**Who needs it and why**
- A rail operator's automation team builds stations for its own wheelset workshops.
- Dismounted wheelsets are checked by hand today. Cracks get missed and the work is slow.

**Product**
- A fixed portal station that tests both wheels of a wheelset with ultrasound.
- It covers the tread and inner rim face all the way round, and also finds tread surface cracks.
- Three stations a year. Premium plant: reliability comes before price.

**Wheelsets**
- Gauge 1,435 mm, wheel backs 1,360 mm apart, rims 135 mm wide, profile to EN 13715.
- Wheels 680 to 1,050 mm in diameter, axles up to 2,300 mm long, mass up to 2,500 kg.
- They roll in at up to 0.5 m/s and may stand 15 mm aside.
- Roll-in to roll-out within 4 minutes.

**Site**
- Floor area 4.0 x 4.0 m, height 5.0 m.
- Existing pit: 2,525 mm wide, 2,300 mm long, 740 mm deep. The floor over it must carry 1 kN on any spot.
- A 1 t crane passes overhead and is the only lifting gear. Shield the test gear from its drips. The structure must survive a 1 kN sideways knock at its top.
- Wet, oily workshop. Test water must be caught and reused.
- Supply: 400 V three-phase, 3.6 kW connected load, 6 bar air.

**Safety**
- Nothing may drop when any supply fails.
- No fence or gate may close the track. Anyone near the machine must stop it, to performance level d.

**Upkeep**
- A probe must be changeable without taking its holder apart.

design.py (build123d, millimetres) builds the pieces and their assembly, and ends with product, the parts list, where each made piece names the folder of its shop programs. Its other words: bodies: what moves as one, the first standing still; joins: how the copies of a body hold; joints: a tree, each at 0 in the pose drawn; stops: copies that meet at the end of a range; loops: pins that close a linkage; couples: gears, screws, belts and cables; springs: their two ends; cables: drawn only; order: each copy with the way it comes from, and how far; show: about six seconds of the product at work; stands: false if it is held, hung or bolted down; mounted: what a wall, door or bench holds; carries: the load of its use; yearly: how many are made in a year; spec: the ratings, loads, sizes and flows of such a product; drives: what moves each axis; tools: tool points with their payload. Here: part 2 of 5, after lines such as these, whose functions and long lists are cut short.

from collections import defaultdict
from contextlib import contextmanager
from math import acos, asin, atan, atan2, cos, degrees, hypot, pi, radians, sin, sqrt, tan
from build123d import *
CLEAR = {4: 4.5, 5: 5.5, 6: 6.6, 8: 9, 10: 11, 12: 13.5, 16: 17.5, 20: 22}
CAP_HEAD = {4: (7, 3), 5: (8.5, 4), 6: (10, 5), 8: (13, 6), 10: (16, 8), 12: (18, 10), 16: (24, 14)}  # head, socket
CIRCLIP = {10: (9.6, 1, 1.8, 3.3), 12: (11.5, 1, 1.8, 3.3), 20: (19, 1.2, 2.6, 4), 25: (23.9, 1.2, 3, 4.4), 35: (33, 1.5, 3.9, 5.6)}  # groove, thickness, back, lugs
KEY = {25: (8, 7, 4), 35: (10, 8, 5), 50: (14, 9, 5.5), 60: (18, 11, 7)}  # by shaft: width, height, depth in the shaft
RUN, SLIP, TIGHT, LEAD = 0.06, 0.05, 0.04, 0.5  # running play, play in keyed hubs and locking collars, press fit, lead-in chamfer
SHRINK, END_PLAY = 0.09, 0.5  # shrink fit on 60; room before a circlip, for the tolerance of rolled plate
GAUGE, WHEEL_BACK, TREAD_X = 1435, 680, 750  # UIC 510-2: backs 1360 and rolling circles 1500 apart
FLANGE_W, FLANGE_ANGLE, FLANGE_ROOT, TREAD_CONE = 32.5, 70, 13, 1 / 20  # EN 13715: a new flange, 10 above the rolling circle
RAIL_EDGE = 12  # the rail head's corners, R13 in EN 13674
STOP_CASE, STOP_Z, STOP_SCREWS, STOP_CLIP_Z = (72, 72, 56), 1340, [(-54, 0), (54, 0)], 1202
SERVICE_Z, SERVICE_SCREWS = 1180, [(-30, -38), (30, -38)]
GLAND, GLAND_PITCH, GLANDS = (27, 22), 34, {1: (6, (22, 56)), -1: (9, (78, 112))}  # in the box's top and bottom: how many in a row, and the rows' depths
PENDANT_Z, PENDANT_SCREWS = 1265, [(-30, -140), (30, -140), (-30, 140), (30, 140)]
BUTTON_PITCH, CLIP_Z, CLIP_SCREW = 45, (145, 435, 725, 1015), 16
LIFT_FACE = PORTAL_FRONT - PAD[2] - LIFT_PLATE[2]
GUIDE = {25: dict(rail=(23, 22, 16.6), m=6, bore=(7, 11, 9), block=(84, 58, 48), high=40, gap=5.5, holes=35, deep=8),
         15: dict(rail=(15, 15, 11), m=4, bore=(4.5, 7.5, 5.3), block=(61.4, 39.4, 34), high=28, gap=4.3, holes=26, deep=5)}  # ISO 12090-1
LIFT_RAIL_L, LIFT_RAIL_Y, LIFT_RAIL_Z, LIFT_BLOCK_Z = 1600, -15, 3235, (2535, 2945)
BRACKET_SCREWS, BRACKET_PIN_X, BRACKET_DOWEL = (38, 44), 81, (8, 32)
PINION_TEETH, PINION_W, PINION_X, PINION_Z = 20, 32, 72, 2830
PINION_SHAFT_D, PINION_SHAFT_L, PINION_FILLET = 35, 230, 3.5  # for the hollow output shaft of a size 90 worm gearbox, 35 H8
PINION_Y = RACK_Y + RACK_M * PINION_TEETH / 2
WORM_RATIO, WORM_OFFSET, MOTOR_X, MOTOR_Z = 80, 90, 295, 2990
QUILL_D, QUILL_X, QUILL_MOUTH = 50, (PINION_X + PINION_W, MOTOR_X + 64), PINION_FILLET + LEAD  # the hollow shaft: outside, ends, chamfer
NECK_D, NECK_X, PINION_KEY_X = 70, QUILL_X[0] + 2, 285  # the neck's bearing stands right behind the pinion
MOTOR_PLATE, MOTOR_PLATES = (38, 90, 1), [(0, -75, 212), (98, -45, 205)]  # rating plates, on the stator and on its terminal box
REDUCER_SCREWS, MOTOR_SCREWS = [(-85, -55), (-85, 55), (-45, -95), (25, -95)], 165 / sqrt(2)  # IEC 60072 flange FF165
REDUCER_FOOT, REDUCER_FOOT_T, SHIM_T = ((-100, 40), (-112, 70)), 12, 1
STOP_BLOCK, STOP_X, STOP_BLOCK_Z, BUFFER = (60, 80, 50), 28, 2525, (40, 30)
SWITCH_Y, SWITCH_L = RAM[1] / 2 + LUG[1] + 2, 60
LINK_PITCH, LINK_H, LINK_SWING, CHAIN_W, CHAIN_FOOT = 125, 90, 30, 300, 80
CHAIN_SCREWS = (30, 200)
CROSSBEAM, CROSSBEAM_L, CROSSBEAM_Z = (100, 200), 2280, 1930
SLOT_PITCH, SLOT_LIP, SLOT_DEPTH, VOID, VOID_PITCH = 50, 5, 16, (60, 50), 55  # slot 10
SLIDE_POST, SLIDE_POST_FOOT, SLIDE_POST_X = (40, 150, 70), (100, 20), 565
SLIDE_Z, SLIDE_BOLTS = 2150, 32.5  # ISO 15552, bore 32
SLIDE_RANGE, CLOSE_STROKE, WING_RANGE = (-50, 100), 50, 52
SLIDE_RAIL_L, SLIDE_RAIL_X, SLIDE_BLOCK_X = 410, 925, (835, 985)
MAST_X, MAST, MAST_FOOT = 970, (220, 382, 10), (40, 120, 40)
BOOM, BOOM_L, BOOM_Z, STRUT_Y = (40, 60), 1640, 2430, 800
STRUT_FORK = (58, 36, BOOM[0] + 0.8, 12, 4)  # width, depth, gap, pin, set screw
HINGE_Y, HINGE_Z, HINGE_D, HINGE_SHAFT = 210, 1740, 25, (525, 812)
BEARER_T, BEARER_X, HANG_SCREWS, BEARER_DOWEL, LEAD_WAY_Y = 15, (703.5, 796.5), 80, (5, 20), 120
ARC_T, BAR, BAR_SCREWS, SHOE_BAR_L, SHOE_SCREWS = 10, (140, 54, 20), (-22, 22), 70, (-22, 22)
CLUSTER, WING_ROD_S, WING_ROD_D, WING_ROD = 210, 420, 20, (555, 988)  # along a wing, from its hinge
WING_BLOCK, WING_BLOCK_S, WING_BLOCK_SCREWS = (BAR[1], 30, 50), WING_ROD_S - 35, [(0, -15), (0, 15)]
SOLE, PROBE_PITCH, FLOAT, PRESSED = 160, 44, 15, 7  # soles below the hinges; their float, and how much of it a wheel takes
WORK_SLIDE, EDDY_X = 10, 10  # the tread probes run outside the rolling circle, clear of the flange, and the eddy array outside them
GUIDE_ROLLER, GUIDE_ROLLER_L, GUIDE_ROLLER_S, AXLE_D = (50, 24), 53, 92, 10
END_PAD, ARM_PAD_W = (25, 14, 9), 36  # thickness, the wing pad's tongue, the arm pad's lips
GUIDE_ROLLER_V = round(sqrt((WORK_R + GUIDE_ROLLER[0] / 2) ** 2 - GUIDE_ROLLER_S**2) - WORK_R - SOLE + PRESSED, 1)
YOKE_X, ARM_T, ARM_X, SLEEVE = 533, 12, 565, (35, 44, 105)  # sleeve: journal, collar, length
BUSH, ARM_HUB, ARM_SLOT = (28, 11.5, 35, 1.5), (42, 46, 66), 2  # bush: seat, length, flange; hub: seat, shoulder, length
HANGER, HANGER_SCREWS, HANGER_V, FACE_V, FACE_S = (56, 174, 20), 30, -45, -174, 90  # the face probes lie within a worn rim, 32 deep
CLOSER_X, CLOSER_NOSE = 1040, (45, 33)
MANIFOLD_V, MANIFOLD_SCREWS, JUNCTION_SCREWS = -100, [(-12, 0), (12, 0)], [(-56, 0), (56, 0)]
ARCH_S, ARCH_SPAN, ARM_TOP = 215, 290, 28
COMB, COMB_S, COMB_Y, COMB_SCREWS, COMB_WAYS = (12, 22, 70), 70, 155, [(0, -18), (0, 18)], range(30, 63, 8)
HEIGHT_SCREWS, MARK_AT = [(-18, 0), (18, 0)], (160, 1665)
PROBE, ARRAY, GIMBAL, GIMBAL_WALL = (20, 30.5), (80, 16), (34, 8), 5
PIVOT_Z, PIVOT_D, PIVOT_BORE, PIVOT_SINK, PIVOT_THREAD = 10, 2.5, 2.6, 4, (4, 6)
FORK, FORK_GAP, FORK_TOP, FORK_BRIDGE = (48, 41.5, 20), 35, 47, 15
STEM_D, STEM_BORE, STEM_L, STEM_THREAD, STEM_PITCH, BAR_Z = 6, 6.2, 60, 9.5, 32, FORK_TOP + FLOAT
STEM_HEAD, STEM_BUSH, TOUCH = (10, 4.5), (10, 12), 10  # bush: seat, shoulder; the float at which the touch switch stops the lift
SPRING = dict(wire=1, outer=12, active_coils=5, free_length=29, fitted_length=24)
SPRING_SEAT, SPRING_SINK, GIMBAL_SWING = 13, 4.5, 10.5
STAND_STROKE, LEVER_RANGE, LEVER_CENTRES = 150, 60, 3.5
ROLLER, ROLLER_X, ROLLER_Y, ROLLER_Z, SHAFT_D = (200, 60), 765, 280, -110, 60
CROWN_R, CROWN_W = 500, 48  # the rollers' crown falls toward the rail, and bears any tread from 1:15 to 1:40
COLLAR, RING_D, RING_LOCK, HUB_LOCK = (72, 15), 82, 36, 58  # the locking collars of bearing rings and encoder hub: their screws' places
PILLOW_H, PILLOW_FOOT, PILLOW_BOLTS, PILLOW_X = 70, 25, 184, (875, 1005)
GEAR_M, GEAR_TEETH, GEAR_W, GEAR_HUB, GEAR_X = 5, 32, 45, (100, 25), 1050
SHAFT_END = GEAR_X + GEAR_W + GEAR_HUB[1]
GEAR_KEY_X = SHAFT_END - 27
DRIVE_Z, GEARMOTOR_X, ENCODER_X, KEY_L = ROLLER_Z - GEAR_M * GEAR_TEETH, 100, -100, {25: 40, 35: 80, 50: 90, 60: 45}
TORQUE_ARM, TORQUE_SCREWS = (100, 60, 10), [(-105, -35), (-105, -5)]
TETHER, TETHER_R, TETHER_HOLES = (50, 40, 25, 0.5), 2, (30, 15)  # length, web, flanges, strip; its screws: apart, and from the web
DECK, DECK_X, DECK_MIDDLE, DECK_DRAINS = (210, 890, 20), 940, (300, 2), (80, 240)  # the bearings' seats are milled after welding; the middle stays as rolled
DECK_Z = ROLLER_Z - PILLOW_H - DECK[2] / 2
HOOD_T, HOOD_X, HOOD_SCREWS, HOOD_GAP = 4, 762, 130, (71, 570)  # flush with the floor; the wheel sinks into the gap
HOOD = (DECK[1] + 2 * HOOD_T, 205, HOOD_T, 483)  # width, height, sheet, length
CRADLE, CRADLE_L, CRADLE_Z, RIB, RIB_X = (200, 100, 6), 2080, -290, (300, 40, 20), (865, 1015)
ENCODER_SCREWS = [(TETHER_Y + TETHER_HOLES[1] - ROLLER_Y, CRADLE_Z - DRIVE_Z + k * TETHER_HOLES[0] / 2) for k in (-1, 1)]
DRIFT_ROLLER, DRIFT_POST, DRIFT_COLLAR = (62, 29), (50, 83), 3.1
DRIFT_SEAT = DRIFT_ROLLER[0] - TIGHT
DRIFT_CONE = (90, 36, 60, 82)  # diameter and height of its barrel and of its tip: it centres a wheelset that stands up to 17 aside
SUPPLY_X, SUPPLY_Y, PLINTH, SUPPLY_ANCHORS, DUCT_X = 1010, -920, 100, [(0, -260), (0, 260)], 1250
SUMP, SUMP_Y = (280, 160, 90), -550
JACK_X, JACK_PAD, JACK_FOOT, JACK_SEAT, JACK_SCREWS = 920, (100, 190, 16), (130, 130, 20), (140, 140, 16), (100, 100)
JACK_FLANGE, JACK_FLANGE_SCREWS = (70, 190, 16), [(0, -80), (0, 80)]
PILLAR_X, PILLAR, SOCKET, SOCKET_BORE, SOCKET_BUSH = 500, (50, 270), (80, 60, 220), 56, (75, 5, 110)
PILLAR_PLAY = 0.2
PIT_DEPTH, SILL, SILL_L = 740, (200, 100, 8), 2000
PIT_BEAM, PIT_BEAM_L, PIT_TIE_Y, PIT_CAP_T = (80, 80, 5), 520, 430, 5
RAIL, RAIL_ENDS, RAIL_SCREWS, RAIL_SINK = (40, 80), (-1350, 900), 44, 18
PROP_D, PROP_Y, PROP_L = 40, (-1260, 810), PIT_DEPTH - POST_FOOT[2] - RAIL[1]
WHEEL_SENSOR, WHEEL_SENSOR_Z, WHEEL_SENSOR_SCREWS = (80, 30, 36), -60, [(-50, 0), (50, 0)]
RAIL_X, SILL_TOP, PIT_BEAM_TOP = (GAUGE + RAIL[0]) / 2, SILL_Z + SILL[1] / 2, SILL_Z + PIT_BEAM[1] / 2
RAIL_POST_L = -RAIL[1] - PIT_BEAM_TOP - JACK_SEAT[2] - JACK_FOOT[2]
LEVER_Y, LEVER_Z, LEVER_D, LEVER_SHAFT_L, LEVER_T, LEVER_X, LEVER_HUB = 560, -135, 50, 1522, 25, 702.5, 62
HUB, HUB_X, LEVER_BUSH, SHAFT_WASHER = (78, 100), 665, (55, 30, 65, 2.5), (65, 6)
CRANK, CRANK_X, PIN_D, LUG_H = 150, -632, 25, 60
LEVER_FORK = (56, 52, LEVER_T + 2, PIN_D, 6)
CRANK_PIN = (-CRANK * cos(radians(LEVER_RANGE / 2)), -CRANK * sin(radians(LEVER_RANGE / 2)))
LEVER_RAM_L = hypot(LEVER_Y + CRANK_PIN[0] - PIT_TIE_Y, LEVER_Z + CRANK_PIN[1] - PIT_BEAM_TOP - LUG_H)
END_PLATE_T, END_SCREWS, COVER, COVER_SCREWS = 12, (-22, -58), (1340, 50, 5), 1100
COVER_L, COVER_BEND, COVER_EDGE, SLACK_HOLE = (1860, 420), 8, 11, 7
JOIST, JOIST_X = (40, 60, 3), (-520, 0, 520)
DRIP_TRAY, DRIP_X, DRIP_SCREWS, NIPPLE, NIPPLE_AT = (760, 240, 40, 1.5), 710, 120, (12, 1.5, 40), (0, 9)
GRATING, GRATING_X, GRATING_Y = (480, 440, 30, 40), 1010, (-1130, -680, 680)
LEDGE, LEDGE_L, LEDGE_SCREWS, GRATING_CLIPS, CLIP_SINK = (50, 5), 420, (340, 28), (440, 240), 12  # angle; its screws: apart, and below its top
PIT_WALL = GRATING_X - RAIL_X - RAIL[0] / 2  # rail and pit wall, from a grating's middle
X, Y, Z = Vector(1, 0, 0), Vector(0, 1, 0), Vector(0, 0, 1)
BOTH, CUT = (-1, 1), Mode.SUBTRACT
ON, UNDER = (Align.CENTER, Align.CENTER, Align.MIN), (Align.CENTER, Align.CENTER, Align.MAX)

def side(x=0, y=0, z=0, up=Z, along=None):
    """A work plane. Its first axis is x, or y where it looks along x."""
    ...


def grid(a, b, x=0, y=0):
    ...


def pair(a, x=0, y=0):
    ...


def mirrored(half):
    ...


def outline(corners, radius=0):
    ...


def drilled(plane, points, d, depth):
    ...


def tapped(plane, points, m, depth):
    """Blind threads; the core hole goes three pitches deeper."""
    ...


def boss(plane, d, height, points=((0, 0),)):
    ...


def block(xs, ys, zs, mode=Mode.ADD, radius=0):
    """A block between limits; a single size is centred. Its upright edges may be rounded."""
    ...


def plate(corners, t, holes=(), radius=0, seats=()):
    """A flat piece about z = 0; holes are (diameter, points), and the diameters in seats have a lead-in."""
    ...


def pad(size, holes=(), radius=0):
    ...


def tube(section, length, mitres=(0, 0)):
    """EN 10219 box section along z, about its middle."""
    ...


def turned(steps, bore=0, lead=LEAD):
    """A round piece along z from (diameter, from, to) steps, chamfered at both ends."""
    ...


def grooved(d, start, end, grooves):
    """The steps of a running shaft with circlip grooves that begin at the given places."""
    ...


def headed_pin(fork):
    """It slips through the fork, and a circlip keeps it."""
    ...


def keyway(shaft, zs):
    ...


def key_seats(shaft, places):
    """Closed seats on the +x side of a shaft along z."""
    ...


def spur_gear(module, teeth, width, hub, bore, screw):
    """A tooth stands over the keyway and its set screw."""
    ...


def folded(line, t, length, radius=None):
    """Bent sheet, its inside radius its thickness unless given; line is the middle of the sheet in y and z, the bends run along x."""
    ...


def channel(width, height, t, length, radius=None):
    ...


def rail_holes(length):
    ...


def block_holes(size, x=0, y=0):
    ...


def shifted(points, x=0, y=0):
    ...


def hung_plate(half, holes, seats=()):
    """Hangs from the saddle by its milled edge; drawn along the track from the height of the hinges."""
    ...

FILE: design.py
def make_closer_bracket():
    return hung_plate([(70, MANIFOLD_V - 25), (90, 0)],
                      [(CLOSER_NOSE[0] + 0.5, [(0, 0)]), (CLEAR[6], shifted(MANIFOLD_SCREWS, y=MANIFOLD_V)), (5, shifted(JUNCTION_SCREWS, y=MANIFOLD_V))])


def clips_round(d, start, end):
    """Where the grooves begin whose circlips hold what lies from start to end."""
    return [start - END_PLAY - CIRCLIP[d][1] - 0.1, end + END_PLAY]


def hinge_clips():
    return clips_round(HINGE_D, BEARER_X[0] - BEARER_T / 2, BEARER_X[1] + BEARER_T / 2)


def make_hinge_shaft():
    start, end = HINGE_SHAFT
    return turned(grooved(HINGE_D, 0, end - start, [x - start for x in hinge_clips()]))


def wing_clips():
    half = BAR[1] / 2 + ARC_T
    return clips_round(WING_ROD_D, TREAD_X - half, TREAD_X + half) + clips_round(WING_ROD_D, MAST_X - 10, MAST_X + 10)


def make_wing_rod():
    start, end = WING_ROD
    return turned(grooved(WING_ROD_D, 0, end - start, [x - start for x in wing_clips()]))


def make_arc_plate():
    """Drawn along the wing from its hinge. One roller, beside the probes, sets the wing on the tread, whatever the ram's height."""
    low, toe, tip = BAR_Z - SOLE, GUIDE_ROLLER_V - 12, WING_ROD_S + ARM_TOP
    belly = shifted([(GUIDE_ROLLER_S + 14, low + 5), (GUIDE_ROLLER_S + 14, toe), (GUIDE_ROLLER_S - 14, toe), (BAR[0] / 2, low - 2), (-BAR[0] / 2, low - 2)], CLUSTER)
    holes = [(BUSH[0], [(0, 0)]), (WING_ROD_D, [(WING_ROD_S, 0)]), (AXLE_D, [(CLUSTER + GUIDE_ROLLER_S, GUIDE_ROLLER_V)]), (4, shifted(COMB_SCREWS, COMB_S)),
             (CLEAR[5], [(CLUSTER + s, low + BAR[2] / 2) for s in BAR_SCREWS]), (CLEAR[8], shifted(WING_BLOCK_SCREWS, WING_BLOCK_S))]
    with BuildPart() as arc:
        add(plate([(-ARM_TOP, ARM_TOP), (tip, ARM_TOP), (tip, -ARM_TOP), *belly, (-ARM_TOP, -ARM_TOP)], ARC_T, holes, 10, (BUSH[0], WING_ROD_D)))
        with BuildSketch(), Locations((CLUSTER, -28)):
            SlotOverall(190, 60)
        extrude(amount=ARC_T, both=True, mode=CUT)
    return arc.part


def make_wing_block():
    """Ties the arc plates where the strut's rod twists them"""
    with BuildPart() as tie:
        Box(*WING_BLOCK)
        for k in BOTH:
            tapped(side(x=k * WING_BLOCK[0] / 2, up=X * k), WING_BLOCK_SCREWS, 8, 18)
    return tie.part


def holder_seats(plane, points):
    """Two reamed seats for the stem bushes and a spring seat for each probe fork; the plane's first axis runs through the stems."""
    drilled(plane, [guide for point in points for guide in pair(STEM_PITCH, *point)], STEM_BUSH[0], BAR[2])
    drilled(plane, points, SPRING_SEAT, SPRING_SINK)


def make_stem_bush():
    """Long enough that the wheel's drag on the sole can't lock the stem."""
    seat, shoulder = STEM_BUSH
    return turned([(seat + SHRINK, 0, BAR[2]), (shoulder, BAR[2], STEM_L - FLOAT)], STEM_BORE)


def probe_bar(length, width, plane, seats, screws):
    with BuildPart() as bar:
        Box(width, length, BAR[2])
        holder_seats(plane.offset(BAR[2] / 2), [(0, s) for s in seats])
        for k in BOTH:
            tapped(side(x=k * width / 2, up=X * k), [(s, 0) for s in screws], 5, 12)
    return bar.part


def make_tread_bar():
    return probe_bar(*BAR[:2], side(), (-PROBE_PITCH, 0, PROBE_PITCH), BAR_SCREWS)


def make_shoe_bar():
    """The height sensor goes on whichever end is the rear."""
    with BuildPart() as bar:
        add(probe_bar(SHOE_BAR_L, BEARER_X[1] - BEARER_X[0] - BEARER_T, side(EDDY_X, along=Y), (0,), SHOE_SCREWS))
        for k in BOTH:
            tapped(side(y=k * SHOE_BAR_L / 2, up=Y * k), HEIGHT_SCREWS, 4, 9)
    return bar.part


def make_face_hanger():
    """Its origin lies on the probe's axis."""
    w, length, t = HANGER
    with BuildPart() as hanger:
        block(w, (-30, length - 30), t)
        holder_seats(side(z=t / 2), [(0, 0)])
        drilled(side(z=t / 2), pair(HANGER_SCREWS, y=HANGER_V - FACE_V), 5, t)
        with BuildSketch(), Locations((0, 68)), GridLocations(16, 1, 3, 1):
            SlotOverall(84, 10, rotation=90)
        extrude(amount=t, both=True, mode=CUT)
    return hanger.part


def make_probe_fork():
    """Drawn with the sole's height as y = 0."""
    w, high, t = FORK
    low, web = FORK_TOP - high, FORK_TOP - FORK_BRIDGE
    with BuildPart() as fork:
        extrude(outline(mirrored([(FORK_GAP / 2, web), (FORK_GAP / 2, low), (w / 2, low), (w / 2, FORK_TOP)])), t / 2, both=True)
        fillet(fork.edges().filter_by(Axis.Z).group_by(Axis.Y)[1], 5.5)
        drilled(side(w / 2, PIVOT_Z, 0, X), [(0, 0)], PIVOT_THREAD[0], w)
        tapped(side(y=FORK_TOP, up=Y), pair(STEM_PITCH), 5, STEM_THREAD + 1.5)
        drilled(side(y=FORK_TOP, up=Y), [(0, 0)], SPRING_SEAT, SPRING_SINK)
    return fork.part


def gimbal(probe):
    """It swings on the fork's pivot screws, and its own two hold the probe."""
    size, t = GIMBAL
    length = size + probe - PROBE[0]
    with BuildPart() as ring:
        with BuildSketch():
            RectangleRounded(size, length, 4)
            RectangleRounded(size - 2 * GIMBAL_WALL, probe + 0.6, 2.5, mode=CUT)
        extrude(amount=t / 2, both=True)
        drilled(side(x=size / 2, up=X), [(0, 0)], PIVOT_BORE, size)
        drilled(side(y=length / 2, up=Y), [(0, 0)], PIVOT_THREAD[0], length)
    return ring.part


def make_gimbal():
    return gimbal(PROBE[0])


def make_array_gimbal():
    return gimbal(ARRAY[0])


def make_probe_spring():
    with BuildPart() as spring:
        Cylinder(SPRING["outer"] / 2, SPRING["fitted_length"], align=ON)
        Hole(SPRING["outer"] / 2 - SPRING["wire"])
    return spring.part


def make_guide_roller():
    """Coned like the tread; its small end, -z, lies toward the flange."""
    (d, w), half, bore = GUIDE_ROLLER, GUIDE_ROLLER_L / 2, (AXLE_D + 0.1) / 2
    low, high = ([(bore, k * (half - LEAD)), (bore + LEAD, k * half), (9 - LEAD, k * half), (9, k * (half - LEAD)), (9, k * w / 2), ((d + k * w * TREAD_CONE) / 2, k * w / 2)] for k in BOTH)
    with BuildPart() as roller:
        revolve(Plane.XZ * outline(low + high[::-1]), Axis.Z)
    return roller.part


def make_roller_axle():
    """Its circlip sits on the free end, outside the wing."""
    grip = BAR[1] + 2 * ARC_T
    return turned([(AXLE_D + 4, -3, 0), (AXLE_D + TIGHT, 0, ARC_T - 2), *grooved(AXLE_D, ARC_T - 1, grip + 5, [grip + END_PLAY])])


def make_yoke():
    corners = mirrored([(HANGER[0] + 4, HANGER_V - 15), (90, -30), (HINGE_Y + 30, -30), (HINGE_Y + 30, 30)])
    screws = [point for k in BOTH for point in pair(HANGER_SCREWS, k * (HANGER[0] / 2 + 1), HANGER_V)]
    return plate(corners, ARM_T, [(SLEEVE[0], pair(2 * HINGE_Y)), (CLEAR[10], [(0, 0)]), (CLEAR[5], screws)], 10, SLEEVE[:1])


def sleeve_clips():
    return clips_round(SLEEVE[0], 0, ARM_X + ARM_HUB[2] - YOKE_X)


def make_yoke_sleeve():
    (journal, collar, length), (behind, before) = SLEEVE, sleeve_clips()
    neck = ARM_X - YOKE_X - 0.1
    return turned([*grooved(journal, -5, -0.4, [behind]), (journal + TIGHT, 0, ARM_T), (collar, ARM_T, neck), *grooved(journal, neck, length, [before])], BUSH[0])


def make_arm_hub():
    """Keeps the face arm square on the yoke's sleeve"""
    seat, shoulder, length = ARM_HUB
    return turned([(seat + SHRINK, 0, ARM_T), (shoulder, ARM_T, length)], SLEEVE[0])


def make_arm_bush():
    """Its slot lies along the arm, so that the wing's rod only swings it"""
    seat, length, flange, t = BUSH
    with BuildPart() as bush:
        add(turned([(seat + SHRINK, t - length, 0), (flange, 0, 2 * t)]))
        with BuildSketch():
            SlotOverall(WING_ROD_D + 0.1 + ARM_SLOT, WING_ROD_D + 0.1, rotation=90)
        extrude(amount=length, both=True, mode=CUT)
    return bush.part


def make_face_arm():
    tip, low = WING_ROD_S + ARM_TOP, HANGER_V - 15
    screws = [point for k in BOTH for point in pair(HANGER_SCREWS, CLUSTER + k * FACE_S, HANGER_V)]
    with BuildPart() as arm:
        add(plate([(-ARM_TOP, ARM_TOP), (tip, ARM_TOP), (tip, -ARM_TOP), (CLUSTER + FACE_S + 35, low), (85, low), (-ARM_TOP, -ARM_TOP)], ARM_T,
                  [(ARM_HUB[0], [(0, 0)]), (BUSH[0], [(WING_ROD_S, 0)]), (CLEAR[5], screws), (50, [(CLUSTER, -16)])], 10, (ARM_HUB[0], BUSH[0])))
        tapped(side(y=ARM_TOP, up=Y), pair(ARCH_SPAN, ARCH_S), 4, 9)
    return arm.part


# ---------------------------------------------------------------- roller stand
def make_drip_tray():
    length, width, high, t = DRIP_TRAY
    with BuildPart() as tray:
        add(channel(width, high, t, length))
        drilled(side(z=t), pair(DRIP_SCREWS), CLEAR[6], t)
    return tray.part


def tray_end(holes):
    _, width, high, t = DRIP_TRAY
    return plate(mirrored([(width / 2, 0), (width / 2, high)]), t, holes, 2 * t)


def make_tray_end():
    return tray_end([])


def make_tray_outlet():
    return tray_end([(NIPPLE[0] + 0.2, [NIPPLE_AT])])


def make_drain_nipple():
    d, wall, length = NIPPLE
    with BuildPart() as nipple:
        Cylinder(d / 2, length, align=ON)
        Hole(d / 2 - wall)
    return nipple.part


def make_sill():
    with BuildPart() as sill:
        add(tube(SILL, SILL_L))
        drilled(side(y=SILL[1] / 2, up=Y), grid(DRIP_SCREWS, 2 * DRIP_X), 6, SILL[2])
        drilled(side(y=SILL[1] / 2, up=Y, along=Z), pair(2 * PILLAR_X), 10, SILL[2])  # the sockets breathe and drain here
    return sill.part


def make_sill_cap():
    return pad((SILL[0] - CRADLE[2], SILL[1] - CRADLE[2], PIT_CAP_T), [(8, [(0, -32)])], 12)


def make_pit_beam_cap():
    return pad((PIT_BEAM[0] - PIT_BEAM[2], PIT_BEAM[1] - PIT_BEAM[2], PIT_CAP_T), [(8, [(0, -26)])], 8)


def make_pit_beam():
    return tube(PIT_BEAM, PIT_BEAM_L)


def make_pit_tie():
    return tube(PIT_BEAM, 2 * RAIL_X - PIT_BEAM[0])


def make_pit_lug():
    with BuildPart() as lug:
        add(plate(mirrored([(30, 0), (30, LUG_H + 28)]), LEVER_T, [(PIN_D, [(0, LUG_H)])]))
        fillet(lug.edges().filter_by(Axis.Z).group_by(Axis.Y)[-1], 26)
    return lug.part


def make_sill_seat():
    return pad(JACK_SEAT, [(12, grid(*JACK_SCREWS)), (SOCKET_BORE, [(0, 0)])], 8)


def make_socket_foot():
    """The play of its screws lets the socket settle on its pillar."""
    return pad(JACK_FOOT, [(CLEAR[12], grid(*JACK_SCREWS)), (SOCKET_BORE, [(0, 0)])], 8)


def make_pillar_socket():
    outer, seat, length = SOCKET
    with BuildPart() as socket:
        add(turned([(outer, 0, length)], SOCKET_BORE, 1))
        drilled(side(z=length), [(0, 0)], seat, SOCKET_BUSH[2])
        chamfer(socket.edges().group_by(Axis.Z)[-1].sort_by(SortBy.LENGTH)[0], 1)
    return socket.part


def make_socket_bush():
    flange, t, length = SOCKET_BUSH
    return turned([(SOCKET[1] + SHRINK, t - length, 0), (flange, 0, t)], PILLAR[0])


def make_pillar():
    return turned([(PILLAR[0] - PILLAR_PLAY, 0, PILLAR[1])], lead=1)


def make_pillar_flange():
    """Welded to the pillar's end from inside its hole, and then faced square with it."""
    return pad(JACK_FOOT, [(CLEAR[12], grid(*JACK_SCREWS)), (PILLAR[0], [(0, 0)])], 8)


def make_pillar_pad():
    return pad(JACK_SEAT, [(12, grid(*JACK_SCREWS))], 8)


def make_cradle_beam():
    return tube(CRADLE, CRADLE_L)


def make_jack_pad():
    return pad(JACK_PAD, [(12, JACK_FLANGE_SCREWS)], 8)


def make_cradle_rib():
    length, high, t = RIB
    return plate(mirrored([(CRADLE[0] / 2 - 12, 0), (length / 2, high - 10), (length / 2, high)]), t)


def make_deck():
    pitch = PILLOW_X[1] - PILLOW_X[0]
    with BuildPart() as deck:
        add(pad(DECK, [(16, grid(pitch, PILLOW_BOLTS, y=-ROLLER_Y)), (CLEAR[16], grid(pitch, PILLOW_BOLTS, y=ROLLER_Y))], 8))
        block(DECK[0], DECK_MIDDLE[0], (DECK[2] / 2, DECK[2] / 2 + DECK_MIDDLE[1]))
        with Locations(*grid(*DECK_DRAINS)):
            Hole(CLEAR[6] / 2)
        for k in BOTH:
            tapped(side(y=k * DECK[1] / 2, up=Y * k), pair(HOOD_SCREWS), 8, 14)
    return deck.part


def make_drift_post():
    d, high = DRIFT_POST
    with BuildPart() as post:
        Cylinder(d / 2, high, align=ON)
        tapped(side(z=high), [(0, 0)], 24, 32)
    return post.part


def make_drift_cone(seat=DRIFT_SEAT):
    """A cap, pressed on its track roller as far as the shoulder; its mouth is z = 0, and its tip points to -z."""
    (d, barrel, tip, high), w, mouth = DRIFT_CONE, DRIFT_ROLLER[1], DRIFT_SEAT / 2 + 1
    inside = [(14, -high), (14, -w - 6), (26, -w - 6), (26, -w), (seat / 2, -w), (seat / 2, seat / 2 - mouth), (mouth, 0)]
    with BuildPart() as cone:
        revolve(Plane.XZ * outline([(d / 2 - 1, 0), (d / 2, -1), (d / 2, -barrel), (tip / 2, -high), *inside]), Axis.Z)
    return cone.part


def make_torque_arm():
    return pad(TORQUE_ARM, [(CLEAR[10], shifted(TORQUE_SCREWS, ROLLER_Y - (CRADLE[0] + TORQUE_ARM[0]) / 2, DRIVE_Z - CRADLE_Z))])


def make_tether_arm():
    apart, out = TETHER_HOLES
    return pad(TORQUE_ARM, [(5, [(TORQUE_ARM[0] / 2 - out, k * apart / 2) for k in BOTH])])


def make_encoder_tether():
    """Keeps the encoder's case from turning, and gives way to the shaft's run-out and sag."""
    (length, web, flange, t), (apart, out) = TETHER, TETHER_HOLES
    y = (web - t) / 2
    with BuildPart() as tether:
        add(folded([(-y, t / 2 + flange), (-y, t / 2), (y, t / 2), (y, t / 2 - flange)], t, length, TETHER_R))
        for k in BOTH:
            drilled(side(0, k * web / 2, t / 2 - k * out, Y * k), pair(apart), CLEAR[5], t)
    return tether.part


def make_bearing_hood():
    """Drawn upside down. Beside the gap it covers the rollers' outer halves."""
    w, _, t, length = HOOD
    with BuildPart() as hood:
        add(channel(*HOOD))
        block((-length / 2, HOOD_GAP[0] - length / 2), HOOD_GAP[1], (0, t), CUT)
        drilled(side(DECK_X - HOOD_X - length / 2, w / 2, -DECK_Z, Y), pair(HOOD_SCREWS), CLEAR[8], w)
    return hood.part


def make_hood_end():
    w, high, t, _ = HOOD
    return pad((w - t, high - t, t), radius=t)


def make_hood_wall():
    """Shuts the hood toward the rail, from the drift cone outward, and straddles a roller's shaft; drawn in y and z."""
    near, far, low, way = DRIFT_CONE[0] / 2 - 3, DECK[1] / 2 - HOOD_T, DECK_Z + DECK[2] / 2 + 3, COLLAR[0] / 2 + 4
    notch = shifted(mirrored([(-way, low), (-way, ROLLER_Z + way)]), ROLLER_Y)
    return plate([(near, low), *notch, (far, low), (far, -HOOD_T), (near, -HOOD_T)], HOOD_T, radius=2)


def crown(z):
    """The roller's radius, from its outer face."""
    return ROLLER[0] / 2 - CROWN_R + sqrt(CROWN_R**2 - max(z - ROLLER[1] + CROWN_W, 0) ** 2)


def make_support_roller():
    r, w, bore = ROLLER[0] / 2, ROLLER[1], SHAFT_D / 2
    apex, edge = (r, w - CROWN_W), (crown(w - 1), w - 1)
    with BuildPart() as roller:
        with BuildSketch(Plane.XZ):
            with BuildLine():
                Polyline(edge, (edge[0] - 1, w), (bore + 1, w), (bore, w - 1), (bore, 1), (bore + 1, 0), (r - 1, 0), (r, 1), apex)
                RadiusArc(apex, edge, -CROWN_R)
            make_face()
        revolve(axis=Axis.Z)
        keyway(SHAFT_D, (0, w))
    return roller.part


def roller_shaft(end, keys):
    seat, neck = ROLLER[1], ROLLER[1] + COLLAR[1]
    with BuildPart() as shaft:
        add(turned([(SHAFT_D + SHRINK, 0, seat), (COLLAR[0], seat, neck), (SHAFT_D - SLIP, neck, end - ROLLER_X)], lead=1))
        key_seats(SHAFT_D, [seat / 2, *(x - ROLLER_X for x in keys)])
    return shaft.part


def make_driven_shaft():
    return roller_shaft(SHAFT_END, [GEAR_KEY_X])


def make_idler_shaft():
    return roller_shaft(GEAR_X, [])


def keyed_bar(d, length, keys):
    with BuildPart() as shaft:
        Cylinder((d - SLIP) / 2, length)
        key_seats(d, keys)
    return shaft.part


def drive_keys():
    return [GEARMOTOR_X + 60, -GEAR_KEY_X, GEAR_KEY_X]


def make_drive_shaft():
    return keyed_bar(SHAFT_D, 2 * SHAFT_END, drive_keys())


def make_drive_gear():
    return spur_gear(GEAR_M, GEAR_TEETH, GEAR_W, GEAR_HUB, SHAFT_D, 10)


def make_lever_shaft():
    with BuildPart() as shaft:
        add(keyed_bar(LEVER_D, LEVER_SHAFT_L, [-HUB_X, HUB_X]))
        for k in BOTH:
            tapped(side(z=k * LEVER_SHAFT_L / 2, up=Z * k), [(0, 0)], 10, 18)
    return shaft.part


def make_shaft_washer():
    d, t = SHAFT_WASHER
    with BuildPart() as washer:
        Cylinder(d / 2, t)
        Hole(CLEAR[10] / 2)
    return washer.part


def make_lever_hub():
    d, length = HUB
    with BuildPart() as hub:
        add(turned([(d, -length / 2, length / 2)], LEVER_D, 1))
        keyway(LEVER_D, length)
        drilled(side(x=d / 2, up=X), [(0, 0)], 10, d / 2)
    return hub.part


def lever_plate(corners, holes=()):
    """One fillet weld on the side toward the set screw holds it on its hub; the face toward the post stays flush."""
    return plate([(LEVER_HUB, -LEVER_HUB), (LEVER_HUB, LEVER_HUB), *corners], LEVER_T, [(HUB[0] + 0.4, [(0, 0)]), *holes], 14)


def make_wheel_lever():
    """Its blade lies under the wheel's flange and over the drive shaft."""
    return lever_plate([(-50, 100), (-440, 100), (-440, 66), (-300, 52), (-150, 45), (-40, -LEVER_HUB)])


def make_lever_crank():
    x, y = CRANK_PIN
    return lever_plate([(-40, LEVER_HUB), (x - 34, y + 12), (x - 10, y - 35), (-20, -LEVER_HUB)], [(PIN_D, [CRANK_PIN])])


def make_lever_pin():
    return headed_pin(LEVER_FORK)


def make_rail_post_foot():
    """Screwed down, so that a lever shaft comes out with its posts, and the gauge can be set."""
    return pad(JACK_FOOT, [(CLEAR[12], grid(*JACK_SCREWS))], 8)


def make_rail_post():
    """Its top is z = 0."""
    with BuildPart() as post:
        Box(*RAIL, RAIL_POST_L, align=UNDER)
        drilled(side(RAIL[0] / 2, 0, LEVER_Z + RAIL[1], X), [(0, 0)], LEVER_BUSH[0], RAIL[0])
        tapped(side(along=Y), pair(RAIL_SCREWS), 12, 23)
    return post.part

def make_rail_prop():
    """Its top is z = 0."""
    with BuildPart() as prop:
        Cylinder(PROP_D / 2, PROP_L, align=UNDER)
        tapped(side(), [(0, 0)], 12, 23)
    return prop.part


def rail_screws():
    return [point for k in BOTH for point in pair(RAIL_SCREWS, k * LEVER_Y)] + [(y, 0) for y in PROP_Y]


def make_track_rail():
    with BuildPart() as rail:
        block(RAIL_ENDS, RAIL[0], (-RAIL[1], 0))
        fillet(rail.edges().filter_by(Axis.X).group_by(Axis.Z)[-1], RAIL_EDGE)
        drilled(side(0, RAIL[0] / 2, -GRATING[2] - LEDGE_SCREWS[1], Y), [point for y in GRATING_Y for point in pair(LEDGE_SCREWS[0], y)], 12, RAIL[0])
        drilled(side(), rail_screws(), CLEAR[12], RAIL[1])
        drilled(side(), rail_screws(), 20, RAIL_SINK)
        for k, end in zip(BOTH, RAIL_ENDS):
            tapped(side(end, 0, 0, X * k, Y * k), [(0, z) for z in END_SCREWS], 10, 20)
            tapped(side(0, k * RAIL[0] / 2, WHEEL_SENSOR_Z, Y * k), WHEEL_SENSOR_SCREWS, 6, 10)
    return rail.part


def make_grating_ledge():
    """An angle along z: a grating lies on its leg along x, and the other is bolted to the rail or the pit's wall."""
    (leg, t), (apart, down) = LEDGE, LEDGE_SCREWS
    with BuildPart() as ledge:
        extrude(outline([(0, 0), (leg, 0), (leg, t), (t, t), (t, leg), (0, leg)]), LEDGE_L / 2, both=True)
        drilled(side(y=down, up=-X, along=Z), pair(apart), CLEAR[12], t)
        drilled(side(x=PIT_WALL - GRATING_CLIPS[0] / 2, up=-Y, along=Z), pair(GRATING_CLIPS[1]), 6, t)
    return ledge.part


def make_end_plate():
    """Ties the rails, bears joists and covers, and is notched for the wheels' flanges."""
    outer, inner, ledge = RAIL_X + RAIL[0] / 2, GAUGE / 2, COVER[0] / 2 - COVER[2] - COVER_BEND - 2
    half = [(outer, -RAIL[1] - 10), (outer, 0), (inner + RAIL_EDGE, 0), (inner, -RAIL_EDGE), (inner, -COVER[1] - 2), (ledge, -COVER[1] - 2), (ledge, -COVER[2])]
    with BuildPart() as end:
        add(plate(mirrored(half), END_PLATE_T, [(CLEAR[10], [(k * RAIL_X, z) for k in BOTH for z in END_SCREWS])]))
        tapped(side(y=-COVER[2], up=Y), pair(COVER_SCREWS), 6, 12)
    return end.part


def make_floor_joist():
    return tube(JOIST, RAIL_ENDS[1] - RAIL_ENDS[0])


def cover_holes(length):
    return [(COVER_EDGE - length / 2, k * COVER_SCREWS / 2) for k in BOTH]


def floor_cover(length):
    with BuildPart() as cover:
        add(channel(*COVER, length, COVER_BEND))
        drilled(side(z=COVER[2]), cover_holes(length), SLACK_HOLE, COVER[2])
    return cover.part


def make_front_cover():
    return floor_cover(COVER_L[0])


def make_rear_cover():
    return floor_cover(COVER_L[1])


# ---------------------------------------------------------------- standard parts
def hexagon(plane, flats, height, mode=Mode.ADD):
    with BuildSketch(plane) as sketch:
        RegularPolygon(flats / 2, 6, major_radius=False)
    extrude(sketch.sketch, height, mode=mode)


def make_screw(m, length):
    head, socket = CAP_HEAD[m]
    with BuildPart() as screw:
        Cylinder(head / 2, m, align=ON)
        Cylinder(m / 2, length, align=UNDER)
        hexagon(side(z=m), socket, -m / 2, CUT)
    return screw.part


def make_cover_screw():
    with BuildPart() as screw:
        Cylinder(10.5 / 2, 3.3, align=ON)
        fillet(screw.edges().group_by(Axis.Z)[-1], 2.8)
        Cylinder(3, 12, align=UNDER)
        hexagon(side(z=3.3), 4, -2, CUT)
    return screw.part


def make_set_screw(m, length):
    with BuildPart() as screw:
        Cylinder(m / 2, length, align=UNDER)
        hexagon(side(), m / 2, -m / 2, CUT)
    return screw.part


def hex_nut(m, flats, high, overall=0):
    """overall: with the collar of a nylon insert."""
    with BuildPart() as nut:
        hexagon(side(), flats, high)
        boss(side(), 0.9 * flats, overall or high)
        Hole(m / 2)
    return nut.part


def make_bearing_nut():
    return hex_nut(16, 24, 14.8, 19.6)


def make_tray_nut():
    return hex_nut(6, 10, 5.2, 7)


def make_switch_nut():
    return hex_nut(12, 18, 6)


def make_rod_nut():
    return hex_nut(10, 16, 5)


def make_closer_nut():
    with BuildPart() as nut:
        add(turned([(60, 0, 10)], CLOSER_NOSE[0]))
        with PolarLocations(30, 4):
            Box(5, 6, 10, align=ON, mode=CUT)
    return nut.part


def make_sealing_ring():
    return turned([(10, 0, 1)], 6.2, 0.1)


def make_earth_stud():
    """With its ring lug, lock washer and nut."""
    with BuildPart() as stud:
        boss(side(), 6, 16)
        boss(side(), 14, 7)
        hexagon(side(z=7), 10, 5)
    return stud.part


def make_slot_nut():
    with BuildPart() as nut:
        extrude(Plane.YZ * outline(mirrored([(4, -7.5), (7.5, -5), (7.5, 0), (4.85, 0), (4.85, 1.8)])), 11, both=True)
        Hole(4)
    return nut.part


def anchor(m, flats):
    """A bonded anchor as set, with its washer and nut."""
    with BuildPart() as stud:
        boss(side(z=-7 * m), m, 9 * m)
        boss(side(), 2 * m, m / 6)
        hexagon(side(z=m / 6), flats, 0.9 * m)
    return stud.part


def make_column_anchor():
    return anchor(20, 30)


def make_post_anchor():
    return anchor(12, 18)


def dowel(d, length):
    with BuildPart() as pin:
        Cylinder(d / 2, length, align=ON)
    return pin.part


def make_flange_dowel():
    return dowel(10, 32)


def make_bracket_dowel():
    return dowel(*BRACKET_DOWEL)


def make_bearer_dowel():
    return dowel(*BEARER_DOWEL)


def make_pivot_pin():
    """A screw whose dog point is the pivot; a thin spanner backs it out to change a probe."""
    m, length = PIVOT_THREAD
    with BuildPart() as pin:
        add(turned([(PIVOT_D, -length - PIVOT_SINK, -length), (m, -length, 0.5)], lead=0.3))
        hexagon(side(), 5.5, 2.4)
    return pin.part


def make_fork_stem():
    with BuildPart() as stem:
        boss(side(z=-STEM_THREAD), 5, STEM_THREAD)
        boss(side(), STEM_D - RUN, STEM_L)
        boss(side(z=STEM_L), *STEM_HEAD)
        hexagon(side(z=STEM_L + STEM_HEAD[1]), 3, -2.4, CUT)
    return stem.part


def make_circlip(d):
    """Sprung into its groove, its gap toward +x."""
    groove, t, back, lug = CIRCLIP[d]
    with BuildPart() as clip:
        with BuildSketch():
            with Locations((-0.2 * back, 0)):
                Circle(groove / 2 + 0.8 * back)
            Rectangle(groove, 3 * lug, align=(Align.MIN, Align.CENTER))
            Circle(groove / 2 + lug, mode=Mode.INTERSECT)
            Circle(groove / 2, mode=CUT)
            Rectangle(groove, lug, align=(Align.MIN, Align.CENTER), mode=CUT)
            with Locations(*[(sqrt((groove + lug) ** 2 / 4 - lug**2), k * lug) for k in BOTH]):
                Circle(lug / 4, mode=CUT)
        extrude(amount=t)
    return clip.part


def make_key(shaft):
    """It lies in its seat on the +x side of a shaft along z."""
    width, height, sunk = KEY[shaft]
    with BuildPart() as key:
        with BuildSketch(side(x=shaft / 2 - sunk, up=X, along=Z)):
            SlotOverall(KEY_L[shaft], width)
        extrude(amount=height)
    return key.part


def flanged_bush(bore, outer, length, flange, t):
    return turned([(outer, t - length, 0), (flange, 0, t)], bore + RUN)


def make_wing_bush():
    return flanged_bush(HINGE_D, *BUSH)


def make_lever_bush():
    return flanged_bush(LEVER_D, *LEVER_BUSH)


def make_crossbeam_cap():
    with BuildPart() as cap:
        block(*CROSSBEAM, (0, 4), radius=4)
        for k in BOTH:
            block(VOID[0], (k * VOID_PITCH - VOID[1] / 2, k * VOID_PITCH + VOID[1] / 2), (-8, 0), radius=5)
    return cap.part


# ---------------------------------------------------------------- guides and drives, bought
def rail_section(size, play=0):
    width, h, waist = GUIDE[size]["rail"]
    w, n = width / 2 + play, waist / 2 + play
    return Plane.YZ * outline(mirrored([(w, -play), (w, 0.45 * h), (n, 0.58 * h), (n, 0.68 * h), (w, 0.8 * h), (w, h + play)]))


def guide_rail(size, length):
    (hole, head, sink), high = GUIDE[size]["bore"], GUIDE[size]["rail"][1]
    with BuildPart() as rail:
        extrude(rail_section(size), length / 2, both=True)
        with Locations(side(z=high)), Locations(*rail_holes(length)):
            CounterBoreHole(hole / 2, head / 2, sink)
    return rail.part


def guide_block(size):
    g = GUIDE[size]
    overall, steel, width = g["block"]
    with BuildPart() as carriage:
        block(steel, width, (g["gap"], g["high"]))
        block(overall, width - 1, (g["gap"], g["high"] - 1.5))
        extrude(rail_section(size, 0.05), overall, both=True, mode=CUT)
        drilled(side(z=g["high"]), block_holes(size), g["m"], g["deep"])
    return carriage.part


def make_lift_rail():
    return guide_rail(25, LIFT_RAIL_L)


def make_lift_block():
    return guide_block(25)


def make_slide_rail():
    return guide_rail(15, SLIDE_RAIL_L)


def make_slide_block():
    return guide_block(15)


def make_lift_reducer():
    """Its origin is the middle of the worm wheel."""
    back, top = LIFT_FACE - SHIM_T - PINION_Y, MOTOR_Z - PINION_Z
    with BuildPart() as case:
        block(124, (-135, back - 8), 160, radius=12)
        block(REDUCER_FOOT[0], (back - REDUCER_FOOT_T, back), REDUCER_FOOT[1])
        boss(side(up=-X), NECK_D, MOTOR_X - NECK_X)
        block(100, (-WORM_OFFSET - 45, -WORM_OFFSET + 50), (80, top - 15), radius=20)
        block(155, (-WORM_OFFSET - 77.5, -WORM_OFFSET + 77.5), (top - 15, top), radius=10)
        drilled(side(y=back - REDUCER_FOOT_T, up=-Y), REDUCER_SCREWS, CLEAR[10], REDUCER_FOOT_T)
        drilled(side(x=QUILL_X[1] - MOTOR_X, up=X), [(0, 0)], QUILL_D + RUN, QUILL_X[1] - QUILL_X[0])
        drilled(side(x=20.1, up=X), [(0, 0)], 143, 40.2)
        drilled(side(0, -WORM_OFFSET, top), [(0, 0)], 38 + RUN, top + 65)
        drilled(side(0, -WORM_OFFSET, -49.9), [(0, 0)], 52, 15.2)
        drilled(side(0, -WORM_OFFSET, top), [(0, 0)], 130, 4)
        drilled(side(0, -WORM_OFFSET, top), grid(MOTOR_SCREWS, MOTOR_SCREWS), 10, 15)
    return case.part


def make_lift_worm_wheel():
    """Along z, from the nose of its hollow shaft, whose mouth clears the pinion's fillet."""
    wheel, end = MOTOR_X - QUILL_X[0], QUILL_X[1] - QUILL_X[0]
    with BuildPart() as shaft:
        add(turned([(QUILL_D, 0, wheel - 20), (141, wheel - 20, wheel + 20), (QUILL_D, wheel + 20, end)], PINION_SHAFT_D))
        Cone(PINION_SHAFT_D / 2 + QUILL_MOUTH, PINION_SHAFT_D / 2, QUILL_MOUTH, align=ON, mode=CUT)
        keyway(PINION_SHAFT_D, (0, end))
    return shaft.part


def make_lift_worm():
    """Along z, from the motor's flange down."""
    low = PINION_Z - MOTOR_Z - 65
    with BuildPart() as worm:
        add(turned([(51.9, low, low + 15), (38, low + 15, -6)]))
        drilled(side(), [(0, 0)], 25, 58)
        keyway(25, (-58, 0))
    return worm.part


def make_lift_motor():
    with BuildPart() as stator:
        block(155, 155, (0, 14), radius=10)
        boss(side(z=-3.5), 130 - RUN, 3.5)
        extrude(outline(mirrored([(28, -75), (75, -28), (75, 28), (28, 75)]), 6), 265, dir=Z)
        block((70, 126), 90, (146, 264), radius=8)  # terminal box, and its lid
        block((120, 130), 70, (148, 262))
        block((127, 140), 90, (146, 264), radius=4)
        drilled(side(z=265), [(0, 0)], 25 + RUN, 270)
        drilled(side(z=220.2), [(0, 0)], 82, 180.4)
        drilled(side(z=14), grid(MOTOR_SCREWS, MOTOR_SCREWS), CLEAR[10], 14)
    return stator.part


def make_lift_rotor():
    with BuildPart() as rotor:
        add(turned([(25, -55, 40), (80, 40, 220), (25, 220, 330), (10, 330, 360)]))
        key_seats(25, [-30])
    return rotor.part


def make_lift_brake():
    return turned([(100, 265, 332)], 25.2, 1)


def make_lift_encoder():
    return turned([(58, 332, 375)], 10.2, 1)


def make_motor_hood():
    with BuildPart() as hood:
        block(118, 118, (265, 435), radius=26)
        fillet(hood.edges().group_by(Axis.Z)[-1], 8)
        block(112, 112, (265, 428), CUT, 23)
    return hood.part


def make_motor_plate():
    return pad(MOTOR_PLATE, radius=3)


def make_buffer():
    with BuildPart() as buffer:
        add(turned([(BUFFER[0], 0, BUFFER[1])], lead=2))
        boss(side(z=-23), 8, 23)
    return buffer.part


def make_limit_switch():
    return turned([(12, 0, SWITCH_L), (9, SWITCH_L, SWITCH_L + 8)])


def make_chain_link():
    """Along x from its socket to its pin; the chain bends toward +y."""
    half, r = CHAIN_W / 2, LINK_H / 2
    with BuildPart() as link:
        for eye, notch, z in ((0, LINK_PITCH, half - 8), (LINK_PITCH, 0, half - 16.5)):
            with BuildSketch(side(z=z)):
                with Locations((eye, 0)):
                    Circle(r)
                with Locations((0.6 * eye + 0.4 * notch, 0)):
                    Rectangle(0.8 * LINK_PITCH, LINK_H)
                with Locations((notch, 0)):
                    Circle(r + 1, mode=CUT)
            extrude(amount=8)
        block((50, 75), LINK_H, (half - 9, half - 7))
        boss(side(LINK_PITCH, 0, half - 9), 24, 9)
        drilled(side(z=half), [(0, 0)], 24.3, 8)
        boss(side(LINK_PITCH / 2), 10, half - 10, [(0, k * (r - 7)) for k in BOTH])
        mirror(about=Plane.XY)
    return link.part


def make_chain_end():
    with BuildPart() as end:
        add(make_chain_link())
        block((38, 87), (LINK_H / 2 - 7, CHAIN_FOOT), CHAIN_W - 50)
        drilled(side(LINK_PITCH / 2, CHAIN_FOOT, 0, Y), grid(*CHAIN_SCREWS), 8, 20)
    return end.part


def arch_line():
    return mirrored([(118, 22), (103, 58), (88, 94), (73, 130), (54, 164), (20, 184)])


def make_small_chain():
    """It stands in an arch on its two end brackets."""
    pivots = arch_line()
    with BuildPart() as chain:
        for (x0, y0), (x1, y1) in zip(pivots, pivots[1:]):
            with Locations(Location(((x0 + x1) / 2, (y0 + y1) / 2), degrees(atan2(y1 - y0, x1 - x0)))):
                Box(28, 36, 36)
                Box(28, 28, 28, mode=CUT)
        for k in BOTH:
            boss(side(z=k * 16.5 - 2.5), 34, 5, pivots)
            block(tuple(sorted((k * 100, k * (ARCH_SPAN / 2 + 8)))), (0, 6), 38)
        drilled(side(y=6, up=Y), pair(ARCH_SPAN), CLEAR[4], 6)
    return chain.part


def profile_barrel(size, start, end):
    """ISO 15552 barrel with its end caps and switch slots."""
    for zs in ((start, start + 32), (end - 32, end)):
        block(size, size, zs, radius=4)
    with BuildSketch(side(z=start)) as section:
        RectangleRounded(size - 2, size - 2, 6)
        with PolarLocations(size / 2, 4), GridLocations(1, 14, 1, 2):
            Rectangle(8, 5, mode=CUT)
    extrude(section.sketch, end - start)


def chamber(bore, rod, start, length, end):
    drilled(side(z=start + length), [(0, 0)], bore, length)
    drilled(side(z=end), [(0, 0)], rod + RUN, end - start)


def piston_rod(bore, rod, start, thick, end):
    boss(side(z=start), bore - RUN, thick)
    boss(side(z=start), rod, end - start)


def clevis(z, way, throat, fork):
    """A fork round a pin along x at height z; its root lies up (way 1) or down (-1)."""
    width, depth, gap, pin, m = fork
    block(width, depth, tuple(sorted((z, z + way * (throat + 12)))))
    boss(side(-width / 2, 0, z, X), depth, width)
    block(gap, depth, tuple(sorted((z - way * depth, z + way * throat))), CUT)
    drilled(side(width / 2, 0, z, X), [(0, 0)], pin, width)
    drilled(side((width + gap) / 4, depth / 2, z, Y), [(0, 0)], m, depth / 2)


def make_slide_cylinder():
    with BuildPart() as barrel:
        profile_barrel(45, 0, 244)
        block(42, 45, (244, 285), radius=4)  # rod lock
        boss(side(z=285), 30, 8)
        block((-30, 30), 14, (35, 205))  # position transmitter and end switches
        chamber(32, 12, 36, 20 + SLIDE_RANGE[1] - SLIDE_RANGE[0], 293)
        drilled(side(up=-Z), grid(SLIDE_BOLTS, SLIDE_BOLTS), 6, 16)
    return barrel.part


ROD_NUT_X = MAST_X - MAST_FOOT[0] / 2 - MAST[2] - 5
SLIDE_ROD_L = ROD_NUT_X - 2 - SLIDE_POST_X - SLIDE_POST[0] / 2
STRUT_L = hypot(STRUT_Y - HINGE_Y - WING_ROD_S, BOOM_Z - HINGE_Z)
STRUT_STROKE, LEVER_STROKE = 365, 152
CLOSER_ROD_L = CLOSER_X - YOKE_X - ARM_T
JACK_L = CRADLE_Z - CRADLE[1] / 2 - JACK_PAD[2] - SILL_TOP - JACK_SEAT[2]


def make_slide_piston():
    with BuildPart() as rod:
        piston_rod(32, 12, 36 - SLIDE_RANGE[0], 20, SLIDE_ROD_L)
        boss(side(z=SLIDE_ROD_L), 10, 22)
    return rod.part


def make_strut_cylinder():
    with BuildPart() as barrel:
        clevis(0, 1, 42, STRUT_FORK)
        profile_barrel(54, 50, 630)
        boss(side(z=630), 35, 18)
        chamber(40, 16, 85, 25 + STRUT_STROKE, 648)
    return barrel.part


def make_strut_piston():
    with BuildPart() as rod:
        piston_rod(40, 16, 86, 25, STRUT_L - 12)
        boss(side(-10, 0, STRUT_L, X), 42, 20)
        drilled(side(10, 0, STRUT_L, X), [(0, 0)], WING_ROD_D, 20)
    return rod.part


def make_closer_cylinder():
    """Its shoulder is z = 0."""
    with BuildPart() as barrel:
        add(turned([(57, -230, -200), (54, -200, -30), (57, -30, 0), (CLOSER_NOSE[0], 0, CLOSER_NOSE[1])], lead=1))
        chamber(50, 20, -105, 25 + CLOSE_STROKE, CLOSER_NOSE[1])
    return barrel.part


def make_closer_piston():
    with BuildPart() as rod:
        piston_rod(50, 20, CLOSE_STROKE - 105, 25, CLOSER_ROD_L)
        drilled(side(z=CLOSER_ROD_L), [(0, 0)], 10, 18)
    return rod.part


def make_jack():
    with BuildPart() as barrel:
        block(*JACK_FOOT[:2], (0, JACK_FOOT[2]), radius=10)
        boss(side(), 84, 230)
        chamber(63, 36, 30, 30 + STAND_STROKE, 230)
        drilled(side(z=JACK_FOOT[2]), grid(*JACK_SCREWS), CLEAR[12], JACK_FOOT[2])
    return barrel.part


def make_jack_piston():
    with BuildPart() as rod:
        piston_rod(63, 36, 30, 30, JACK_L)
        boss(side(z=JACK_L - 32), 60, 16)  # floating ball seat
        block(*JACK_FLANGE[:2], (JACK_L - JACK_FLANGE[2], JACK_L), radius=10)
        drilled(side(z=JACK_L), JACK_FLANGE_SCREWS, CLEAR[12], JACK_FLANGE[2])
    return rod.part


def make_lever_cylinder():
    with BuildPart() as barrel:
        clevis(0, 1, 36, LEVER_FORK)
        boss(side(z=45), 62, 245)
        chamber(50, 30, 64, 30 + LEVER_STROKE, 290)
    return barrel.part


def make_lever_piston():
    with BuildPart() as rod:
        clevis(LEVER_RAM_L, -1, 64, LEVER_FORK)
        piston_rod(50, 30, 65, 30, LEVER_RAM_L - 70)
    return rod.part


def race(start, end, play=0):
    middle = (start + end) / 2
    return [(RING_D + play, start, middle - 10 - play), (100 + play, middle - 10 - play, middle + 10 + play), (RING_D + play, middle + 10 + play, end)]


def locking_ring(start, end, screw_at):
    *inner, (_, neck, _) = race(start, end)
    with BuildPart() as ring:
        add(turned([*inner, (RING_D, neck, screw_at + 7)], SHAFT_D))
        drilled(side(RING_D / 2, 0, screw_at, X), [(0, 0)], 8, RING_D / 2)
    return ring.part


def race_seat(start, end):
    for d, a, b in race(start, end, RUN):
        drilled(side(z=b), [(0, 0)], d, b - a)


def make_pillow_block():
    with BuildPart() as housing:
        block(240, (-PILLOW_H, PILLOW_FOOT - PILLOW_H), 68)
        block(124, (-PILLOW_H, 0), 46)
        Cylinder(68, 54)
        race_seat(-35, 35)
        drilled(side(y=PILLOW_FOOT - PILLOW_H, up=Y), pair(PILLOW_BOLTS), 18, PILLOW_FOOT)
    return housing.part


def make_pillow_ring():
    return locking_ring(-35, 35, RING_LOCK)


def make_gearmotor():
    """Its hollow shaft runs along z; the motor and its brake hang toward -y."""
    with BuildPart() as case:
        block((-120, 80), (-90, 80), (0, 120), radius=20)
        for d, start, length in ((110, 88, 22), (160, 110, 12), (142, 122, 200), (152, 322, 110)):
            boss(side(-75, -start, 60, -Y), d, length)
        block((-115, -35), (-260, -170), (120, 175))
        race_seat(0, 120)
        drilled(side(z=16), TORQUE_SCREWS, 10, 16)
    return case.part


def make_gearmotor_quill():
    with BuildPart() as quill:
        add(turned(race(0, 120), SHAFT_D))
        keyway(SHAFT_D, (0, 120))
    return quill.part


def make_turn_encoder():
    with BuildPart() as case:
        boss(side(), 130, 50)
        block((-76, 0), (-50, 10), (0, 12), radius=8)
        race_seat(0, 50)
        drilled(side(z=12), ENCODER_SCREWS, 5, 12)
    return case.part


def make_turn_encoder_hub():
    return locking_ring(0, 50, HUB_LOCK)


def make_drift_stud():
    w = DRIFT_ROLLER[1]
    with BuildPart() as stud:
        add(turned([(24, -30, 0), (46, 0, 3), (38, 3, w + 3.2), (46, w + 3.2, w + 7)]))
        hexagon(side(z=w + 7), 14, -10, CUT)
    return stud.part


def make_drift_roller():
    d, w = DRIFT_ROLLER
    return turned([(d, DRIFT_COLLAR, DRIFT_COLLAR + w)], 38 + RUN, 1)


def anchor_lugs(points):
    for x, y in points:
        block((min(x, 0) - 20, max(x, 0) + 20), (min(y, 0) - 20, max(y, 0) + 20), (0, 6), radius=4)
    drilled(side(z=6), points, CLEAR[12], 6)


def make_return_pump():
    with BuildPart() as sump:
        block(*SUMP[:2], (0, SUMP[2]), radius=12)
        boss(side(z=SUMP[2]), 90, 140)
        boss(side(95, 0, SUMP[2]), 30, 40)  # float switch
    return sump.part


def make_power_pack():
    with BuildPart() as pack:
        block(280, 440, (0, 190), radius=12)
        boss(side(0, -90, 190), 160, 230)
        block((-125, -70), (-130, -50), (250, 330), radius=6)  # terminal box and its gland
        boss(side(-125, -90, 290, -X), 22, 15)
        block(200, (50, 170), (190, 270))
        for x in (-66, 0, 66):
            block((x - 23, x + 23), (15, 205), (270, 320), radius=6)
        anchor_lugs(SUPPLY_ANCHORS)
    return pack.part


def make_water_unit():
    with BuildPart() as tank:
        block(300, 480, (0, 260), radius=8)
        block(296, (40, 238), (2, 260), CUT, 6)  # settling chamber
        boss(side(-60, -130, 260), 120, 190)  # supply pump
        boss(side(80, -60, 260), 90, 170)  # filter
        anchor_lugs(SUPPLY_ANCHORS)
    return tank.part


def make_grating():
    length, width, high, mesh = GRATING
    with BuildPart() as grating:
        with BuildSketch():
            Rectangle(length + 7, width + 7)
            with GridLocations(mesh, mesh, length // mesh, width // mesh):
                Rectangle(mesh - 7, mesh - 7, mode=CUT)
        extrude(amount=-high)
    return grating.part


def make_grating_clip():
    """It lies on two bars; its screw sinks into the mesh between them and is drawn tight on a sleeve."""
    with BuildPart() as clip:
        add(folded(mirrored([(24, 0.75), (13, 0.75), (13, -CLIP_SINK - 0.75)]), 1.5, 20))
        boss(side(z=-GRATING[2]), 11, GRATING[2] - CLIP_SINK)
        Hole(CLEAR[6] / 2)
    return clip.part


# ---------------------------------------------------------------- electrics, air and water, bought; each stands on z = 0
def enclosure(w, h, high, screws, m):
    """A case with the seam of its lid, and a lug 4 thick for each screw."""
    for x, y in screws:
        block((min(x, 0) - 1.3 * m, max(x, 0) + 1.3 * m), (min(y, 0) - 1.3 * m, max(y, 0) + 1.3 * m), (0, 4), radius=3)
    block(w, h, (0, 0.75 * high), radius=5)
    block(w - 2, h - 2, (0, high), radius=4)
    block(w, h, (0.75 * high + 1, high), radius=5)
    drilled(side(z=4), screws, CLEAR[m], 4)


def make_stop_case():
    with BuildPart() as case:
        enclosure(*STOP_CASE, STOP_SCREWS, 5)
        outlet = side(0, STOP_CASE[1] / 2, STOP_CASE[2] / 2, Y)
        hexagon(outlet, 24, 6)
        boss(outlet, 20, GLAND[1])
    return case.part


def mushroom(d):
    with BuildPart() as knob:
        boss(side(z=14), d, d / 3)
        fillet(knob.edges().group_by(Axis.Z)[-1], d / 3.5)
        boss(side(), d / 2, 14)
    return knob.part


def make_stop_mushroom():
    return mushroom(92)


def make_button_box():
    with BuildPart() as case:
        block(80, 300, (0, 42), radius=5)
        block(78, 298, (42, 43), radius=4)
        block(80, 300, (43, 62), radius=5)
        drilled(side(z=62), PENDANT_SCREWS, CLEAR[4], 62)
        drilled(side(z=62), PENDANT_SCREWS, 9, 56)
        boss(side(0, -150, 22, -Y), 28, 26)
    return case.part


def make_box_mushroom():
    return mushroom(40)


def make_stop_collar():
    return turned([(56, 0, 1.5)], 20, 0.3)


def make_black_button():
    return turned([(29, 0, 8), (23, 8, 12)], lead=1)


def make_green_button():
    return make_black_button()


def make_cable_clip():
    with BuildPart() as clip:
        block((-12, 11), 14, (0, 15))
        block((0, CLIP_SCREW + 7), 14, (0, 4))
        block(12, 14, (0, 12), CUT)
        drilled(side(z=4), [(CLIP_SCREW, 0)], CLEAR[4], 4)
    return clip.part


def make_lead_comb():
    t, w, high = COMB
    with BuildPart() as comb:
        block(t, 48, (0, 4), radius=3)
        block(t, w, (0, high))
        drilled(side(z=4), COMB_SCREWS, CLEAR[4], 4)
        drilled(side(x=t / 2, up=X), [(y, z) for y in (-5, 5) for z in COMB_WAYS], 4.2, t)
    return comb.part


def make_wing_pad():
    """Its tongue sits between the arc plates."""
    thick, tongue, _ = END_PAD
    with BuildPart() as cushion:
        block(BAR[1] + 2 * ARC_T, 2 * ARM_TOP, (0, thick), radius=8)
        block(BAR[1] - 0.4, 36, (-tongue, 1))
    return cushion.part


def make_arm_pad():
    """Its lips grip the face arm's end."""
    thick, _, lip = END_PAD
    with BuildPart() as cushion:
        block(ARM_PAD_W, 2 * ARM_TOP, (-lip, thick), radius=8)
        block(ARM_T + 0.2, 2 * ARM_TOP + 2, (-lip - 1, 0), CUT)
    return cushion.part


def make_service_unit():
    """Filter and two regulators with gauges, on their wall bracket."""
    with BuildPart() as unit:
        enclosure(170, 44, 50, SERVICE_SCREWS, 5)
        boss(side(-64, -22, 27, -Y), 36, 120)
        for x in (-64, -10, 54):
            boss(side(x, 22, 27, Y), 30, 46)
        boss(side(z=50), 40, 18, [(-10, 0), (54, 0)])
    return unit.part
